We supply load-switch cubicles in which each phase of a distribution transformer is protected by a 12 kV high-rupturing-capacity fuse link that also trips the switch.
We now buy these links and want our own design, to fit the fuse bases already in service.

1. Volume is 30,000 links a year. Works cost should stay under 30 euros each.
2. Rating is 12 kV, 50 Hz, 40 A. The link must limit and break faults up to 50 kA with no flame or gas outside it, and its switching voltage must stay under 38 kV.
3. Heat loss at 40 A must not exceed 45 W.
4. It fits DIN 43625 / IEC 60282-1 type I clips. Contacts are 45 ±1 mm across and 33 to 35 mm long, with shoulders 292 +0/-1 mm apart. The body may be 50 to 88 mm across.
5. When the link operates, a striker pin on its axis must come out of one end by 20 to 40 mm. It must deliver 0.5 to 1.5 J to the trip lever, then stay out against 20 N. The switch clears small overloads, so the pin must fire on those too.
6. After operation the live ends must be at least 120 mm apart in air, with 16 mm of surface per kV.
7. It stands indoors at -25 to 40 °C with condensing damp, for 20 years without attention.
8. One person changes it dead, sideways, by hand and without tools. It may weigh 2 kg at most, and the striker end must be obvious.
9. We are a general electrotechnical works with machining, presswork, moulding, joining, plating and assembly. Castings, forgings, ceramics, glass, laminates, springs, wire goods, seals and fasteners come from outside suppliers.

---

**What the link has to survive**

1. Three cases govern. At 40 A it must stay cool for 20 years. At 50 kA it must build enough arc voltage to force the current to zero, against a supply peak of 12 × √2 = 17 kV. On a small overload it must part and fire the pin, so that the switch can finish the job.

2. Nothing may escape, so the arc has to burn in a closed body that absorbs its heat. I choose silver strips in dry quartz sand. A venting tube would be simpler, but it throws out gas and does not limit the first peak.

**A slim body between fixed clips**

3. The clips fix the ends and allow a body of 50 to 88 mm. I take a 52 mm barrel with a 39 mm bore, and the finished link weighs about 1.7 kg. A 75 mm barrel has (75/52)² = 2.1 times the section, and sand and porcelain are most of the mass, so it would pass 2 kg.

4. The barrel is glazed porcelain. A resin-bonded glass tube is lighter, but it puts organic material beside the arc and in damp under voltage for 20 years.

**Enough arc length in 248 mm**

5. The inner contacts stand 248 mm apart. Straight strips would see 17,000/248 = 69 V/mm, and I aim to stay below 30. Wound on a core at 13 mm radius with a 35 mm lead, each strip has 248/35 × 89.2 = 632 mm between contacts, or 27 V/mm.

6. There are three strips of fine silver, 2.4 × 0.1 mm. Cold resistance is about 15.5 milliohms, so 40² × 0.0155 = 25 W cold, and I estimate 35 W warm. Two strips would give 37 W cold and about 52 W warm, over the limit.

7. Each strip has 43 holes of 1.4 mm, one between each pair of ribs. A fault strikes 43 arcs in series, each in sand. A tin bead beside the middle hole dissolves the silver on a long overload.

8. The core is an unglazed porcelain star, 276 mm long, with six ribs. Of the core, only the ribs touch the strips. Between strip and barrel lie 19.5 − 13.1 = 6.4 mm of sand.

**Caps that carry current and hold sand**

9. Each end has two copper caps. The inner cap is open between three tabs, which are welded to a collar on the core while the end is still accessible. The outer cap then closes the end and forms the contact. A single cap would hide that weld.

10. The outer cap is drawn from 1 mm sheet. Turned from bar, it would need about 1.2 kg of copper for a 100 g part, which the cost aim rules out. Both ends use one shape with a 12 mm hole: one lets the pin out, the other takes the sand and then a soldered plug.

11. The cap is pressed over the inner cap with 0.4 mm interference on diameter, and its rim is rolled behind a land on the barrel. The rims stay 241 mm apart.

**A striker that keeps its force to itself**

12. A powder charge would be compact, but it needs licensed storage and ages in the heat. I use a spring: 1.1 mm wire, 8 mm outside, 40 coils, 107 mm free and 54 mm cocked. The rate is 81,000 × 1.1⁴/(8 × 6.9³ × 40) = 1.13 N/mm. That gives 60 N cocked, 26 N after 30 mm, and (60 + 26)/2 × 0.03 = 1.3 J.

13. A thin wire must hold 60 N and melt on command. Inside the spring chamber it would arc in air. So a 2 mm tie rod carries the pull through a sealed hole into the sand, where a 0.3 mm nichrome wire passes through its eye and over a forked steatite bridge. Each leg carries 30/0.0707 = 424 MPa. A 0.2 mm wire would stand at 955 MPa, too much for 20 years of heat.

14. A 770 mm nichrome coil in the core's bore feeds this wire. The pair has about 13 ohms, so at 40 A it takes 0.62 V/13 = 0.05 A. When the strips part, it takes the current and the loaded wire should yield first. The coil is longer than the strips, at 17,000/770 = 22 V/mm, so its arc should die too.

15. Spring, rod with its insulator, wire, bridge and a steel housing form a closed force loop; the pin rides on the insulator and carries no load until it fires. The striker can be cocked and tested on the bench before it goes into a link.

**Keeping sand in and damp out**

16. An O-ring under each outer cap is squeezed 25 %. One on the rod is squeezed 17 %, and the rod still fills it at full stroke. A thick, soft ring between housing and cap is squeezed 22 %, because it must also absorb the length errors of several parts. Foil over the pin hole only keeps dirt out.

**Making 30,000 a year**

- Barrel, core and bridge: extruded and fired. Fired sizes stray, so the barrel's and core's fits are ground.
- Caps, inner caps and collars: drawn in few shapes, one thickness each, round corners. Plug and guide washer: blanked.
- Strips: perforated from the reel and wound straight onto the core.
- Housing: cold-extruded low-carbon steel, which also takes the wire's weld.
- Pin: turned brass. Tie rod: headed wire, with a PPS insulator moulded over its head.
- Spring: silicon-chromium wire, blackened, since plating could embrittle wire loaded for life.
- Release wire and coil: formed from one size of stock wire.
- Bought: O-rings, rivet terminal, crimp sleeve, tin beads, foil seal and arrow label.

**Assembly**

1. Cement the collars on the core; wind and weld the strips; add the beads.
2. Roll one inner cap onto the barrel, insert the core, fit the other and weld the tabs.
3. Build the striker: spring, pin with rod, washer; crimp the mouth. With the pin held in, add rod seal, bridge, release wire and coil. Test.
4. Drop the coil through the core, press the housing into its collar, then crimp and solder the coil's tail.
5. Fit the seals, press on both caps and roll their rims.
6. Vibrate in the sand, top up and solder the plug.
7. Stick on the arrow, pointing to the striker, and the foil.

**Check against the brief**

1. Cost: not costed. Drawn caps, shared shapes and only about 5 g of silver in the strips serve it.
2. Breaking 50 kA, switching voltage, no emission: to be tested.
3. Heat loss: estimated 35 W against 45 W; to be tested.
4. Clips: met. Contacts 45 × 34 mm, shoulders 291.5 mm apart, body 52 mm and 53.5 mm over the skirts.
5. Striker: the pin stands 28.5 mm out, met. Energy of 1.3 J and 26 N at full stroke are met by calculation for a new spring; what is left after 20 years is to be tested. Firing on small overloads: to be tested.
6. Isolation: met, 241 mm in air and 20 mm per kV.
7. Damp, temperature and 20 years: to be tested. Only the dirt foil stands between the spring and damp air, and blackened steel rusts; a coat that doesn't embrittle it, such as zinc flake, must be settled first.
8. Handling: met, 1.7 kg, changed by the barrel, arrow at the striker.

Trade-offs, some still open:

- The housing seal's squeeze may range from 11 to 30 % as part lengths vary. Silicone takes a set, so 11 % may not last 20 years: the lengths need closer limits, or the ring a shim chosen to fit.
- The grip between the caps falls as they warm, by estimate from 13 to 6 kN. Copper also creeps under this stress; the grip left after 20 years has to be worked out before release.
- Fired with no lever in front, the pin may bend the housing's crimped lip. The cap, 0.5 mm behind it, keeps the washer captive.
- The rod clears the housing floor by only 0.1 mm a side. If it touches, one leg of the release wire is bypassed, but the other still carries the current. The touching point could then weld and hold the pin in, so the floor needs a wider hole or an insulating bush; neither is in the model yet.
- Winding tension may pull the strips flat between ribs by 0.9 mm. They would still clear the hub by 2 mm.

design.py (build123d, millimetres) builds the pieces and their assembly, and ends with product, the parts list, where each made piece names the folder of its shop programs. Its other words: bodies: what moves as one, the first standing still; joins: how the copies of a body hold; joints: a tree, each at 0 in the pose drawn; holds_by: the pair that keeps a setting, or hand, or load; flexible: thin and springy; stops: copies that meet at the end of a range; springs: their two ends; order: each copy with the way it comes from, and how far; show: about six seconds of the product at work; stands: false if it is held, hung or bolted down; mounted: what a wall, door or bench holds; set: formed after fitting; in_place: wound, tied or threaded where it sits; yearly: how many are made in a year; spec: the ratings, loads, sizes and flows of such a product; tools: tool points with their payload; fills: oil, gas, sand, potting or vacuum in a vessel, not drawn.

FILE: design.py
"""12 kV, 40 A current-limiting fuse link with a spring striker. Most pieces' z runs along the link, outward."""
from math import acos, atan2, cos, degrees, hypot, pi, sin, sqrt, tan

from build123d import *


# Outer caps: contacts and shoulders (292 +0/-1) to DIN 43625 (IEC 60282-1, type I)
body_l, contact_r, contact_l = 291.5, 22.5, 34
skirt_l, end_round, shoulder_round, neck_round = 25, 3, 2.5, 1
cap_t, press_fit = 1, 0.04  # sheet, and the grip a side that is left once it is pressed on
cap_stretch, flare, flare_l = 0.16, 1.3, 3.5  # a side: how far pressing widens the skirt, and its lead-in
exit_d, cover_d, cover_t = 12, 20, 0.05  # the pin's way out; 0.02 of foil, which bursts at 40 N, on 0.03 of adhesive
plug_d, plug_t, plug_nose_d, plug_h = 18, 0.5, 8.8, 1.5  # the same hole in the plain cap takes the sand, then a plug

# Barrel
barrel_r, rim_gap, edge = 26, 1.5, 0.8  # the gap is the room in which a rim is rolled down
arrow_z, arrow_l, arrow_w, arrow_t, arrow_angle = 61, 6, 24, 0.1, 218  # the link is fitted by this label
bore_r, seat_r, seat_l = 19.5, 25, 12.5  # bore, and ground seats for the inner caps
groove_depth, groove_round = 1.5, 0.5  # two ground grooves at each end: inner rim and O-ring, outer rim
land_r, land_l, land_round = 25.5, 3.5, 1.3  # between them: backs the O-ring, and the outer rim hooks behind it
seal_bore, seal_cord = 46, 3

# Inner caps and collars
inner_t, inner_round = 0.8, 0.8
tabs, tab_w, tab_r, knee_r, opening_r = 3, 8, 8.5, 17, 18
collar_t, collar_l, collar_hole, cement_gap = 1.2, 14, 11, 0.15

# Star core
core_l, core_r, hub_r, core_bore = 276, 14, 10, 11.8
ribs, rib_t, notch_w = 6, 4, 5

# Elements: silver strips in parallel, necked by a hole in each span between two ribs
strips, strip_w, strip_t, neck_hole = 3, 2.4, 0.1, 1.4
wind_r, lead, half_spans = 13, 35, 22  # wound on the core; round, not straight from rib to rib
bead_d, bead_h, bead_angle = 1.6, 0.8, 8

# Striker: IEC 60282-1 medium type, 60 N cocked, 26 N out, 1.3 J; a sealed cartridge
travel, pin_r, pin_bore, pin_recess, pin_chamfer = 30, 5, 8.4, 1.5, 0.5
flange_r, flange_l, nose_l, pocket_d, pocket_l = 6.35, 4, 4.5, 6.4, 3
housing_r, guide_r, tail_r, housing_t, housing_round, neck_l = 8, 6.5, 5.2, 0.8, 0.3, 2
lip_t, mouth_gap, brim_r, brim_t, brim_gap = 0.5, 0.5, 13, 1.5, 3.9  # the brim squeezes an O-ring against the cap
housing_seal_cord = 5  # thick and soft: it takes up the depths of both caps and the housing's length
washer_d, washer_bore, washer_t = 14.7, 10.2, 1.2
spring_d, spring_wire, spring_coils, spring_free, spring_l = 8, 1.1, 40, 107, 54

# Its restraint: an insulated rod through the housing's floor, held by a short wire over a forked bridge in the sand
rod_d, rod_hole, rod_head_d, rod_head_h, rod_chamfer = 2, 2.2, 3.6, 1.2, 0.3
eye_d, eye_sink, eye_inset = 0.8, 1.3, 2
insulator_t, head_cover, bond_gap = 2, 1.5, 0.08
gland_d, gland_l, socket_l, rod_seal_bore, rod_seal_cord = 5, 2.6, 5.6, 1.8, 1.8
bridge_r, bridge_l, bridge_play, fork_w, fork_l, slot_w = 4, 35, 0.1, 3.4, 9, 3
terminal_d, terminal_l, terminal_head, terminal_angle, terminal_inset = 1.6, 2, 2.8, 75, 5  # a DIN 661 rivet
# Release wire and coil are one size, in series: the loaded wire parts near 800 C, at half the heat that melts the coil
wire_d, wire_lap = 0.3, 4
coil_r, coil_turns, coil_tail, coil_gap, coil_bend = 3, 38, 8, 3, 1
stop_w, stop_t, stop_l, stop_bore = 2, 1, 3, 0.28  # a sleeve, crimped flat on the coil's tail; it bears no load

# Sizes that follow; each _z is measured from the middle of the link
skirt_r = seat_r + inner_t + cap_t - press_fit
groove_r, rim_r = seat_r - groove_depth, land_r - groove_depth
end_z = body_l / 2 + contact_l
barrel_z = body_l / 2 - cap_t - inner_t
seat_z = barrel_z - seat_l
rim_z = body_l / 2 - skirt_l
groove_z, land_z, seal_z = rim_z - rim_gap, rim_z + cap_t, rim_z + cap_t + land_l
collar_z = core_l / 2 + collar_t
spigot_r, spigot_z = wind_r - collar_t - cement_gap, core_l / 2 - collar_l - edge
washer_z, brim_z = end_z - cap_t - mouth_gap - lip_t - washer_t, end_z - cap_t - brim_gap
nose_z = end_z - pin_recess
insulator_z = nose_z - nose_l
spring_z = insulator_z - insulator_t - spring_l
pin_l = nose_z - washer_z + travel + flange_l
bridge_z = spring_z - housing_t - socket_l - bridge_l
eye_z = bridge_z + fork_l - eye_inset  # so far in that the rod fills its seal over the whole stroke
rod_z = eye_z - eye_inset
rod_l = insulator_z + pocket_l - head_cover - rod_z
horn_r, bight_r, leg_r = (bridge_r - fork_w / 2) / 2, (fork_w - wire_d) / 2, bridge_r + wire_d / 2
bight_z = eye_z - eye_d / 2 - sqrt((bight_r - wire_d / 2) ** 2 - ((rod_d - eye_sink + eye_d) / 2) ** 2)
coil_z = -collar_z - stop_t / 2
coil_pitch, coil_lead = (bridge_z - coil_gap - coil_z) / coil_turns, coil_gap + terminal_inset + wire_lap / 2
mitre = inner_t * tan(pi / 8)  # between the inside and outside corners of a 45 degree bend
rib_angle = 360 / ribs
slope = atan2(lead, 2 * pi * (wind_r + strip_t / 2))


def half_section(*corners):
    """A sketch to revolve about z, through corners (r, z) or (r, z, fillet)."""
    with BuildSketch() as sketch:
        Polygon(*[c[:2] for c in corners], align=None)
        for r, z, size in [c for c in corners if len(c) == 3]:
            fillet(sketch.vertices().sort_by_distance((r, z, 0))[0], size)
    return Plane.XZ * sketch.sketch


def tube(outside, inside, length):
    with BuildPart() as part:
        with BuildSketch():
            Circle(outside / 2)
        extrude(amount=length)
        if inside:
            Hole(inside / 2)
    return part.part


def o_ring(bore, cord):
    with BuildPart() as ring:
        Torus((bore + cord) / 2, cord / 2)
    return ring.part


def on_helix(angle):
    """The place that a strip reaches after this angle from the middle of the core."""
    return Pos(Z=lead * angle / 360) * Rot(Z=angle)


def make_barrel():
    with BuildPart() as barrel:
        revolve(half_section(
            (bore_r, 0), (barrel_r, 0), (barrel_r, groove_z, edge), (groove_r, groove_z, groove_round),
            (groove_r, land_z, groove_round), (land_r, land_z, land_round), (land_r, seal_z, groove_round),
            (groove_r, seal_z, groove_round), (groove_r, seat_z - groove_depth), (seat_r, seat_z), (seat_r, barrel_z - edge),
            (seat_r - edge, barrel_z), (bore_r + edge, barrel_z), (bore_r, barrel_z - edge)), Axis.Z)
        mirror(about=Plane.XY)
    return barrel.part


def make_arrow_label():
    with BuildPart() as label:
        with BuildSketch(Plane.YZ):
            Polygon((-arrow_w / 2, 0), (arrow_w / 2, 0), (0, arrow_l), align=None)
        extrude(amount=skirt_r)
        add(tube(2 * (barrel_r + arrow_t), 2 * barrel_r, 2 * arrow_l), mode=Mode.INTERSECT)
    return label.part


def outer_cup(straight=None):
    """straight: how much longer the skirt is before it is pressed on and its rim is rolled into the groove."""
    outer = skirt_r if straight is None else skirt_r - cap_stretch
    rim, bore, bend = -contact_l - skirt_l, outer - cap_t, shoulder_round - cap_t
    if straight is None:
        mouth = [(outer, rim, shoulder_round), (rim_r, rim), (rim_r, rim + cap_t), (bore, rim + cap_t, bend)]
    else:
        rim -= straight
        mouth = [(outer, rim + flare_l), (outer + flare, rim), (bore + flare, rim), (bore, rim + flare_l)]
    with BuildPart() as cap:
        revolve(half_section(
            (0, 0), (contact_r, 0, end_round), (contact_r, -contact_l, neck_round),
            (outer, -contact_l, shoulder_round), *mouth, (bore, -contact_l - cap_t, bend),
            (contact_r - cap_t, -contact_l - cap_t, neck_round + cap_t),
            (contact_r - cap_t, -cap_t, end_round - cap_t), (0, -cap_t)), Axis.Z)
    return cap.part


def make_striker_cap(straight=None):
    with BuildPart() as cap:
        add(outer_cup(straight))
        Hole(exit_d / 2)
    return cap.part


def make_plain_cap():
    return make_striker_cap()


def inner_cup(straight=None):
    """straight: how far the skirt passes the seat before it is rolled down the groove's 45 degree flank."""
    outer, lean = seat_r + inner_t, inner_t * sin(pi / 4)
    tip_r, tip_z = groove_r + lean, lean - seat_l - groove_depth
    if straight is None:
        mouth = [(outer, -seat_l - mitre, inner_t), (tip_r + lean, tip_z - lean), (tip_r, tip_z), (seat_r, -seat_l)]
    else:
        mouth = [(outer, -seat_l - straight), (seat_r, -seat_l - straight)]
    drop = barrel_z - collar_z
    with BuildPart() as cup:
        revolve(half_section(
            (0, inner_t - drop), (knee_r - drop - mitre, inner_t - drop, inner_round),
            (knee_r - mitre, inner_t, inner_round + inner_t), (outer, inner_t, inner_round + inner_t), *mouth,
            (seat_r, 0, inner_round), (knee_r, 0, inner_round), (knee_r - drop, -drop, inner_round + inner_t), (0, -drop)), Axis.Z)
    return cup.part


def make_inner_cap(straight=None):
    """The dished floor is pierced to leave tabs, which lie on the collar."""
    with BuildPart() as cap:
        add(inner_cup(straight))
        with BuildSketch():
            Circle(opening_r)
            with PolarLocations(opening_r, tabs):
                Rectangle(2 * (opening_r - tab_r), tab_w, mode=Mode.SUBTRACT)
        extrude(amount=seat_l, both=True, mode=Mode.SUBTRACT)
    return cap.part


def make_star_core(stock=0):
    """stock: what is left on collar seats and ends for grinding."""
    end, seat, notch_r = core_l / 2 + stock, spigot_r + stock, 2 * core_r - wind_r
    with BuildPart() as notch:
        revolve(half_section((wind_r, -notch_w / 2), (notch_r, -notch_w / 2), (notch_r, notch_w / 2),
                             (wind_r, notch_w / 2)), Axis.Z, rib_angle)
    with BuildPart() as core:
        with BuildSketch() as star:
            with PolarLocations(0, ribs // 2, rib_angle / 2):
                Rectangle(2 * notch_r, rib_t)
            Circle(core_r, mode=Mode.INTERSECT)
            Circle(hub_r)
            fillet(star.vertices().filter_by(lambda v: hypot(v.X, v.Y) < seat and abs(v.Y) > edge), edge)
            Circle(core_bore / 2, mode=Mode.SUBTRACT)
        extrude(amount=end, both=True)
        # Grooves in the ribs, on a helix with a start for each strip
        with PolarLocations(0, strips), Locations((0, 0, lead / ribs / 2)):
            with Locations([on_helix(k * rib_angle) for k in range(-half_spans, half_spans)]):
                add(notch.part, mode=Mode.SUBTRACT)
        # Collar seats
        for way in (1, -1):
            revolve(half_section((notch_r, way * spigot_z), (notch_r, way * end), (spigot_r - edge, way * end),
                                 (seat, way * (core_l / 2 - edge)), (seat, way * spigot_z)), Axis.Z, mode=Mode.SUBTRACT)
    return core.part


def collar_cup():
    bore = wind_r - collar_t
    with BuildPart() as cup:
        revolve(half_section((0, collar_t), (wind_r, collar_t, 2 * collar_t), (wind_r, -collar_l),
                             (bore, -collar_l), (bore, 0, collar_t), (0, 0)), Axis.Z)
    return cup.part


def make_striker_collar():
    with BuildPart() as collar:
        add(collar_cup())
        Hole(collar_hole / 2)
    return collar.part


def make_anchor_collar():
    return make_striker_collar()


def make_element():
    with BuildPart() as plain:
        with BuildSketch(Plane.XZ):
            with Locations((wind_r + strip_t / 2, 0)):
                Rectangle(strip_t, strip_w / cos(slope))
        sweep(path=Edge.make_helix(lead, lead / ribs, wind_r), is_frenet=True)
    with BuildPart() as necked:
        add(plain.part)
        with Locations(on_helix(rib_angle / 2) * Pos(wind_r) * Rot(Y=90)):
            Hole(neck_hole / 2)
    spans = [on_helix((k - 0.5) * rib_angle) for k in range(-half_spans, half_spans + 1)]
    with BuildPart() as element:
        with Locations(spans[1:-1]):
            add(necked.part)
        with Locations(spans[0], spans[-1]):  # the ends lie on the collars
            add(plain.part)
    return element.part


def make_striker_housing(straight=None, pierced=True):
    """straight: how far the mouth stands above the washer before it is crimped over."""
    t, r, floor, ledge = housing_t, housing_round, spring_z - collar_z, washer_z - collar_z
    top, mouth_r = ledge + washer_t, housing_r - lip_t
    if straight is None:
        mouth = [(housing_r, top + lip_t, r + lip_t), (guide_r, top + lip_t), (guide_r, top), (mouth_r, top, r)]
    else:
        mouth = [(housing_r, top + straight), (mouth_r, top + straight)]
    neck_r, brim, socket = collar_hole / 2 + press_fit, brim_z - collar_z, floor - t - socket_l
    with BuildPart() as housing:
        revolve(half_section(
            (0, floor - t), (gland_d / 2, floor - t, r), (gland_d / 2, socket, r), (bridge_r, socket, r),
            (bridge_r, floor - t, r), (tail_r, floor - t, r), (tail_r, -neck_l - t), (neck_r, -neck_l), (neck_r, 0),
            (housing_r, 0, r), (housing_r, brim - brim_t, r), (brim_r, brim - brim_t, r), (brim_r, brim, r), (housing_r, brim, r),
            *mouth, (mouth_r, ledge, r), (guide_r, ledge, r), (guide_r, t, r), (tail_r - t, t, r),
            (tail_r - t, floor, r), (0, floor)), Axis.Z)
        if pierced:
            Hole(rod_hole / 2)
    return housing.part


def make_striker_pin():
    with BuildPart() as pin:
        revolve(half_section((0, 0), (pin_r, 0), (pin_r, flange_l - pin_l), (flange_r, flange_l - pin_l),
                             (flange_r, -pin_l), (0, -pin_l)), Axis.Z)
        rims = pin.edges().filter_by(GeomType.CIRCLE).sort_by(Axis.Z)
        chamfer([rims[0], rims[-1]], pin_chamfer)
        with Locations((0, 0, -pin_l)):
            Hole(pin_bore / 2, pin_l - nose_l)
            Hole(pocket_d / 2, pin_l - nose_l + pocket_l)
    return pin.part


def make_guide_washer():
    return tube(washer_d, washer_bore, washer_t)


def make_spring():
    return tube(spring_d, spring_d - 2 * spring_wire, spring_l)


def make_tie_rod():
    with BuildPart() as rod:
        revolve(half_section((0, 0), (rod_d / 2, 0), (rod_d / 2, rod_l - rod_head_h), (rod_head_d / 2, rod_l - rod_head_h),
                             (rod_head_d / 2, rod_l), (0, rod_l)), Axis.Z)
        chamfer(rod.edges().filter_by(GeomType.CIRCLE).sort_by(Axis.Z)[0], rod_chamfer)
        with Locations((0, 0, eye_inset)), PolarLocations(rod_d / 2, 2), Locations(Rot(Y=90)):
            CounterSinkHole(eye_d / 2, eye_sink / 2, rod_d / 2, 90)
    return rod.part


def make_rod_insulator(cored=True):
    """Moulded over the rod's head. The spring bears on its flange; pin and spring carry no current."""
    grip_r = pocket_d / 2 - bond_gap
    with BuildPart() as insulator:
        revolve(half_section((0, -insulator_t), (spring_d / 2, -insulator_t), (spring_d / 2, 0), (grip_r, 0),
                             (grip_r, pocket_l, pin_chamfer), (0, pocket_l)), Axis.Z)
        if cored:
            add(Pos(Z=rod_z - insulator_z) * make_tie_rod(), mode=Mode.SUBTRACT)
    return insulator.part


def make_wire_bridge():
    pilot_r, top = (gland_d - bridge_play) / 2, bridge_l + socket_l - gland_l
    with BuildPart() as bridge:
        with BuildSketch(Plane.XZ):
            with BuildLine():
                side = Polyline((bridge_r, horn_r), (bridge_r, bridge_l), (pilot_r, bridge_l), (pilot_r, top), (rod_hole / 2, top),
                                (rod_hole / 2, fork_l), (fork_w / 2, fork_l), (fork_w / 2, horn_r))
                ThreePointArc(side @ 1, (bridge_r - horn_r, 0), side @ 0)
            make_face()
        revolve()
        Box(slot_w, 3 * bridge_r, 2 * fork_l, mode=Mode.SUBTRACT)  # lets the wire and the sand in
        with Locations(Pos(bridge_r, 0, terminal_inset) * Rot(Y=90)):
            CounterSinkHole((terminal_d + bridge_play) / 2, terminal_head / 2, bridge_r, terminal_angle)
    return bridge.part


def make_wire_terminal():
    head_h = (terminal_head - terminal_d) / 2 / tan(pi * terminal_angle / 360)
    with BuildPart() as rivet:
        revolve(half_section((0, 0), (terminal_head / 2, 0), (terminal_d / 2, -head_h), (terminal_d / 2, -terminal_l),
                             (0, -terminal_l)), Axis.Z)
    return rivet.part


def make_release_wire(straight=None):
    """From the housing over one horn of the bridge, through the rod's eye, and over the other horn to the terminal.

    straight: the length of its short end, before that is bent over the horn.
    """
    bight = bight_z - bridge_z
    with BuildPart() as wire:
        with BuildLine(Plane.XZ):
            Line((-leg_r, bridge_l + wire_lap), (-leg_r, horn_r))
            CenterArc((horn_r - bridge_r, horn_r), horn_r + wire_d / 2, 180, 180)
            Line((-bight_r, horn_r), (-bight_r, bight))
            CenterArc((0, bight), bight_r, 0, 180)
            Line((bight_r, bight), (bight_r, horn_r - (straight or 0)))
            if straight is None:
                CenterArc((bridge_r - horn_r, horn_r), horn_r + wire_d / 2, 180, 180)
                Line((leg_r, horn_r), (leg_r, terminal_inset + wire_lap / 2))
        with BuildSketch(Plane.XY.offset(bridge_l + wire_lap)), Locations((-leg_r, 0)):
            Circle(wire_d / 2)
        sweep()
    return wire.part


def make_striker_coil():
    """770 of wire, 12 ohms: longer than an element, so that its arc dies first."""
    top = coil_turns * coil_pitch
    with BuildSketch(Plane.XZ) as section, Locations((coil_r, 0)):
        Circle(wire_d / 2)
    with BuildPart() as turn:
        sweep(section.sketch, Edge.make_helix(coil_pitch, coil_pitch, coil_r), is_frenet=True)
    with BuildPart() as coil:
        extrude(section.sketch, coil_tail)
        with Locations([(0, 0, k * coil_pitch) for k in range(coil_turns)]):
            add(turn.part)
        with BuildLine():
            FilletPolyline((coil_r, 0, top), (coil_r, coil_r, top), (coil_r, coil_r, top + coil_lead), radius=coil_bend)
        sweep(Pos(Z=top) * section.sketch)
    return coil.part


def make_wire_stop():
    with BuildPart() as stop:
        with BuildSketch(Plane.XZ):
            SlotOverall(stop_w, stop_t)
            Circle(stop_bore / 2, mode=Mode.SUBTRACT)
        extrude(amount=-stop_l)
    return stop.part


def make_fill_plug():
    nose_r, foot_r = plug_nose_d / 2, plug_nose_d / 2 + plug_h
    with BuildPart() as plug:
        revolve(half_section((0, plug_h), (nose_r, plug_h), (foot_r, 0), (plug_d / 2, 0), (plug_d / 2, plug_t),
                             (foot_r, plug_t), (nose_r, plug_h + plug_t), (0, plug_h + plug_t)), Axis.Z)
    return plug.part


def make_exit_cover():
    return tube(cover_d, 0, cover_t)


def make_tin_bead():
    with BuildPart() as bead:
        revolve(half_section((0, 0), (bead_d / 2, 0), (bead_d / 2, bead_h, bead_h - strip_t), (0, bead_h)), Axis.Z)
    return bead.part


def make_rim_seal():
    return o_ring(seal_bore, seal_cord)


def make_housing_seal():
    return o_ring(2 * housing_r, housing_seal_cord)


def make_rod_seal():
    return o_ring(rod_seal_bore, rod_seal_cord)


if __name__ == "__main__":
    right = Location((0, 0, skirt_r), (0, 90, 0))  # the striker's end
    left = right * Rot(Y=180)
    starts = [right * place for place in PolarLocations(0, strips)]
    bead_place = on_helix(bead_angle) * Pos(wind_r + strip_t) * Rot(Y=90)  # beside the middle neck
    coil_place = right * Pos(Z=coil_z) * Rot(Z=degrees(acos(leg_r / hypot(coil_r, coil_r))) - 45)  # its lead lies on the terminal
    inner_cap, seal = make_inner_cap(), make_rim_seal()
    element, bead = make_element(), make_tin_bead()
    assembly = Compound(children=[
        right * make_barrel(),  # Barrel-1
        right * Pos(Z=arrow_z) * Rot(Z=arrow_angle) * make_arrow_label(),  # Arrow label-1
        right * Pos(Z=end_z) * make_striker_cap(),  # Striker cap-1
        left * Pos(Z=end_z) * make_plain_cap(),  # Plain cap-1
        right * Pos(Z=-end_z - plug_t) * make_fill_plug(),  # Fill plug-1
        *[end * Pos(Z=barrel_z) * inner_cap for end in (left, right)],  # Inner cap
        *[end * Pos(Z=seal_z + seal_cord / 2) * seal for end in (left, right)],  # Rim seal
        right * make_star_core(),  # Star core-1
        right * Pos(Z=core_l / 2) * make_striker_collar(),  # Striker collar-1
        left * Pos(Z=core_l / 2) * make_anchor_collar(),  # Anchor collar-1
        *[start * element for start in starts],  # Element
        *[start * bead_place * bead for start in starts],  # Tin bead
        right * Pos(Z=collar_z) * make_striker_housing(),  # Striker housing-1
        right * Pos(Z=brim_z + brim_gap / 2) * make_housing_seal(),  # Housing seal-1
        right * Pos(Z=spring_z - housing_t - gland_l / 2) * make_rod_seal(),  # Rod seal-1
        right * Pos(Z=spring_z) * make_spring(),  # Spring-1
        right * Pos(Z=nose_z) * make_striker_pin(),  # Striker pin-1
        right * Pos(Z=insulator_z) * make_rod_insulator(),  # Rod insulator-1
        right * Pos(Z=rod_z) * make_tie_rod(),  # Tie rod-1
        right * Pos(Z=washer_z) * make_guide_washer(),  # Guide washer-1
        right * Pos(Z=bridge_z) * make_wire_bridge(),  # Wire bridge-1
        right * Pos(bridge_r, 0, bridge_z + terminal_inset) * Rot(Y=90) * make_wire_terminal(),  # Wire terminal-1
        right * Pos(Z=bridge_z) * make_release_wire(),  # Release wire-1
        coil_place * make_striker_coil(),  # Striker coil-1
        coil_place * Pos(coil_r, -coil_tail) * make_wire_stop(),  # Wire stop-1
        right * Pos(Z=end_z) * make_exit_cover(),  # Exit cover-1
    ])

RIGHT, LEFT = [1, 0, 0], [-1, 0, 0]
product = {
    "name": "12 kV HRC fuse link",
    "yearly": 30000,
    "pieces": {
        "Barrel": {"folder": "barrel", "material": "porcelain", "finish": "white glaze"},
        "Striker cap": {"folder": "striker_cap", "material": "copper ETP", "finish": "nickel", "set": True},
        "Plain cap": {"folder": "striker_cap", "material": "copper ETP", "finish": "nickel", "set": True},
        "Inner cap": {"folder": "inner_cap", "material": "copper ETP", "finish": "silver", "set": True},
        "Fill plug": {"folder": "fill_plug", "material": "brass C260", "finish": "tin"},
        "Star core": {"folder": "star_core", "material": "porcelain", "finish": "porcelain"},
        "Striker collar": {"folder": "striker_collar", "material": "copper ETP", "finish": "copper"},
        "Anchor collar": {"folder": "striker_collar", "material": "copper ETP", "finish": "copper"},
        "Element": {"folder": "element", "material": "fine silver", "finish": "silver", "flexible": True},
        "Striker housing": {"folder": "striker_housing", "material": "cold-heading steel C10C", "finish": "nickel", "set": True},
        "Spring": {"folder": "spring", "material": "spring steel", "finish": "blackened steel"},  # silicon-chromium wire, for the heat
        "Striker pin": {"folder": "striker_pin", "material": "brass C360", "finish": "nickel"},
        "Guide washer": {"folder": "guide_washer", "material": "brass C260", "finish": "brass"},
        "Tie rod": {"folder": "tie_rod", "material": "stainless steel 304", "finish": "stainless steel"},
        "Rod insulator": {"folder": "rod_insulator", "material": "PPS-GF40", "finish": "black plastic"},
        "Wire bridge": {"folder": "wire_bridge", "material": "ceramic steatite", "finish": "porcelain"},
        "Release wire": {"folder": "release_wire", "material": "nichrome", "finish": "stainless steel", "flexible": True, "set": True},  # hard-drawn, two legs at 425 MPa
        "Striker coil": {"folder": "striker_coil", "material": "nichrome", "finish": "stainless steel", "flexible": True},
        "Wire stop": {"bought": f"tinned crimp sleeve 1.5 x {stop_l} for {wire_d} mm wire", "material": "copper", "finish": "tin", "grams": 0.05},
        "Wire terminal": {"bought": f"countersunk rivet DIN 661 {terminal_d} x {terminal_l}", "material": "stainless steel 304", "finish": "stainless steel", "grams": 0.05},
        "Arrow label": {"bought": f"self-adhesive arrow {arrow_w} x {arrow_l}", "material": "polyester film", "finish": "#d0102c plastic", "grams": 0.01},
        "Exit cover": {"bought": "self-adhesive soft foil seal 20 x 0.05, foil 0.02", "material": "aluminium", "finish": "aluminium", "grams": 0.02},
        "Rim seal": {"bought": f"ORING {seal_bore}x{seal_cord}", "material": "silicone"},  # squeezed 25%, drawn free
        "Housing seal": {"bought": f"ORING {2 * housing_r}x{housing_seal_cord}", "material": "silicone"},  # 50 Shore A; squeezed 22%, drawn free
        "Rod seal": {"bought": f"ORING {rod_seal_bore}x{rod_seal_cord}", "material": "silicone"},  # squeezed 17%, drawn free
        "Tin bead": {"bought": "tin solder preform 1.6 x 0.8", "material": "tin", "finish": "tin", "grams": 0.01},  # drawn as melted on
    },
    "bodies": {"link": ["Barrel-1"], "striker": ["Striker pin-1", "Rod insulator-1", "Tie rod-1"]},
    "joins": [
        *[[f"Inner cap-{k}", "Barrel-1", "crimp"] for k in (1, 2)],
        *[[cap, "Barrel-1", "crimp"] for cap in ("Plain cap-1", "Striker cap-1")],
        # Silver on nickel, pressed together with 13 kN cold and 6 kN hot; the shoulders bottom metal to metal
        ["Plain cap-1", "Inner cap-1", "press"], ["Striker cap-1", "Inner cap-2", "press"],
        # High-temperature ceramic cement, not an organic glue
        ["Anchor collar-1", "Star core-1", "glue"], ["Striker collar-1", "Star core-1", "glue"],
        # Laser seams round the tabs, from the open ends
        ["Anchor collar-1", "Inner cap-1", "weld"], ["Striker collar-1", "Inner cap-2", "weld"],
        # Parallel-gap resistance welds, from outside
        *[[f"Element-{k + 1}", collar, "weld"] for k in range(strips) for collar in ("Anchor collar-1", "Striker collar-1")],
        *[[f"Tin bead-{k + 1}", f"Element-{k + 1}", "solder"] for k in range(strips)],
        ["Striker housing-1", "Striker collar-1", "press"],  # knurled; the cap and its O-ring keep the shoulder down
        ["Striker housing-1", "Guide washer-1", "crimp"],
        ["Rod insulator-1", "Tie rod-1", "overmould"],
        ["Rod insulator-1", "Striker pin-1", "glue"],  # heat-cured epoxy, for the pin's weight alone; the flange drives it
        ["Wire terminal-1", "Wire bridge-1", "glue"],  # ceramic cement
        ["Release wire-1", "Wire bridge-1", "tie"],  # the wire lashes the bridge down in its socket
        # Parallel-gap resistance welds of about 5 J, two at each end; behind the horns the release wire pulls on them with 16 N
        ["Release wire-1", "Wire terminal-1", "weld"], ["Release wire-1", "Striker housing-1", "weld"],
        ["Striker coil-1", "Wire terminal-1", "weld"],
        ["Wire stop-1", "Striker coil-1", "crimp"], ["Wire stop-1", "Anchor collar-1", "solder"],
        ["Fill plug-1", "Plain cap-1", "solder"],  # soft solder under a hot ring, with the skirt in a cooled clamp
        ["Arrow label-1", "Barrel-1", "glue"],
        ["Exit cover-1", "Striker cap-1", "glue"],  # the pin bursts the foil, which stays drawn whole
    ],
    # The release wire parts in the sand and frees the rod's eye; it stays drawn whole
    "joints": [{"name": "strike", "type": "slide", "on": "link", "moves": "striker", "at": [washer_z, 0, skirt_r], "axis": RIGHT,
                "range": [0, travel], "holds_by": ["Tie rod-1", "Release wire-1"]}],
    # Fired against nothing, the pin may bend the crimped lip, once; the cap 0.5 behind it keeps the washer captive
    "stops": [{"joint": "strike", "at": travel, "between": ["Striker pin-1", "Guide washer-1"]}],
    "springs": [{"copy": "Spring-1", "from": ["link", [spring_z, 0, skirt_r]], "to": ["striker", [spring_z + spring_l, 0, skirt_r]]}],
    "fills": [{"in": room, "of": "quartz sand", "litres": litres}  # one charge, from end wall to end wall; grains 0.3 to 0.5
              for room, litres in (("Barrel-1", 0.255), ("Plain cap-1", 0.05), ("Striker cap-1", 0.041))],
    "order": [
        {"group": "wound core", "steps": [
            {"put": ["Star core-1"]},
            {"put": ["Anchor collar-1"], "from": LEFT, "travel": 20},
            {"put": ["Striker collar-1"], "from": RIGHT, "travel": 20},
            {"put": [f"Element-{k + 1}" for k in range(strips)], "in_place": "wound"},  # from the reel, under tension
            *[{"put": [f"Tin bead-{k + 1}"], "from": [0, sin(2 * pi * k / strips), -cos(2 * pi * k / strips)], "travel": 10} for k in range(strips)]]},
        {"group": "plunger", "steps": [
            {"put": ["Tie rod-1"]},
            {"put": ["Rod insulator-1"], "from": RIGHT, "travel": 10},
            {"put": ["Striker pin-1"], "from": RIGHT, "travel": 40}]},
        {"group": "bridge", "steps": [
            {"put": ["Wire bridge-1"]},
            {"put": ["Wire terminal-1"], "from": [0, 0, -1], "travel": 5}]},
        {"group": "cartridge", "steps": [  # built, cocked and tested on the bench
            {"put": ["Striker housing-1"]},
            {"put": ["Spring-1"], "from": RIGHT, "travel": 65},
            {"put": ["@plunger"], "from": RIGHT, "travel": 105},  # a fixture holds the pin in until the wire is welded
            {"put": ["Guide washer-1"], "from": RIGHT, "travel": 10},
            {"put": ["Rod seal-1"], "from": LEFT, "travel": 40},
            {"put": ["@bridge"], "from": LEFT, "travel": 40},
            {"put": ["Release wire-1"], "in_place": "threaded"},  # through the fork's slot; a quarter turn of the bridge brings the horns under it
            {"put": ["Striker coil-1"], "from": LEFT, "travel": 15}]},
        {"put": ["Barrel-1"]},
        {"put": ["Inner cap-1"], "from": LEFT, "travel": 25},
        {"put": ["@wound core"], "from": RIGHT, "travel": 300},
        {"put": ["Inner cap-2"], "from": RIGHT, "travel": 25},  # for welding, stepped plugs centre the collars' holes between the tabs
        {"put": ["@cartridge"], "from": RIGHT, "travel": 295},  # upright on a hollow anvil: the coil drops through the open core, tail first
        {"put": ["Wire stop-1"], "from": LEFT, "travel": 10},  # the coil gives: its tail is drawn out past the inner cap to be crimped
        {"put": ["Rim seal-1"], "from": LEFT, "travel": 30},
        {"put": ["Rim seal-2"], "from": RIGHT, "travel": 65},
        {"put": ["Housing seal-1"], "from": RIGHT, "travel": 10},
        {"put": ["Striker cap-1"], "from": RIGHT, "travel": 70},
        {"put": ["Plain cap-1"], "from": LEFT, "travel": 35},
        # The sand is vibrated in through the plain cap's hole, and topped up until it takes no more
        {"put": ["Fill plug-1"], "from": LEFT, "travel": 10},
        {"put": ["Arrow label-1"], "from": [0, sin(pi * arrow_angle / 180), -cos(pi * arrow_angle / 180)], "travel": 10},
        {"put": ["Exit cover-1"], "from": RIGHT, "travel": 10},
    ],
    "show": [{"move": {"strike": 0}, "seconds": 2}, {"move": {"strike": travel}, "seconds": 1}, {"move": {"strike": travel}, "seconds": 3}],
    "stands": False, "mounted": ["Plain cap-1", "Striker cap-1"],  # in the clips of a fuse base
    "spec": {
        "mates": [["Plain cap-1", "HV fuse 292"], ["Striker cap-1", "HV fuse 292"]],
        "swap": {"pull": [0, 0, 1], "grip": "Barrel-1", "live": False, "tools": False},
        "volts": 12000, "amps": 40, "hz": 50, "ka": 50, "bil_kv": 75, "watts_lost": 35, "cooling": "AN", "grams": 1700,
        "hot": {"Release wire-1": 150, "Striker coil-1": 180, **{f"Element-{k + 1}": 180 for k in range(strips)}},  # upper bounds, at rated current in a warm cubicle
        "size": [2 * end_z + plug_t, 2 * skirt_r, 2 * skirt_r],
        "work": [{"drive": "strike", "by": "spring", "out": "strike", "travel": travel, "newtons": 20}],
    },
}
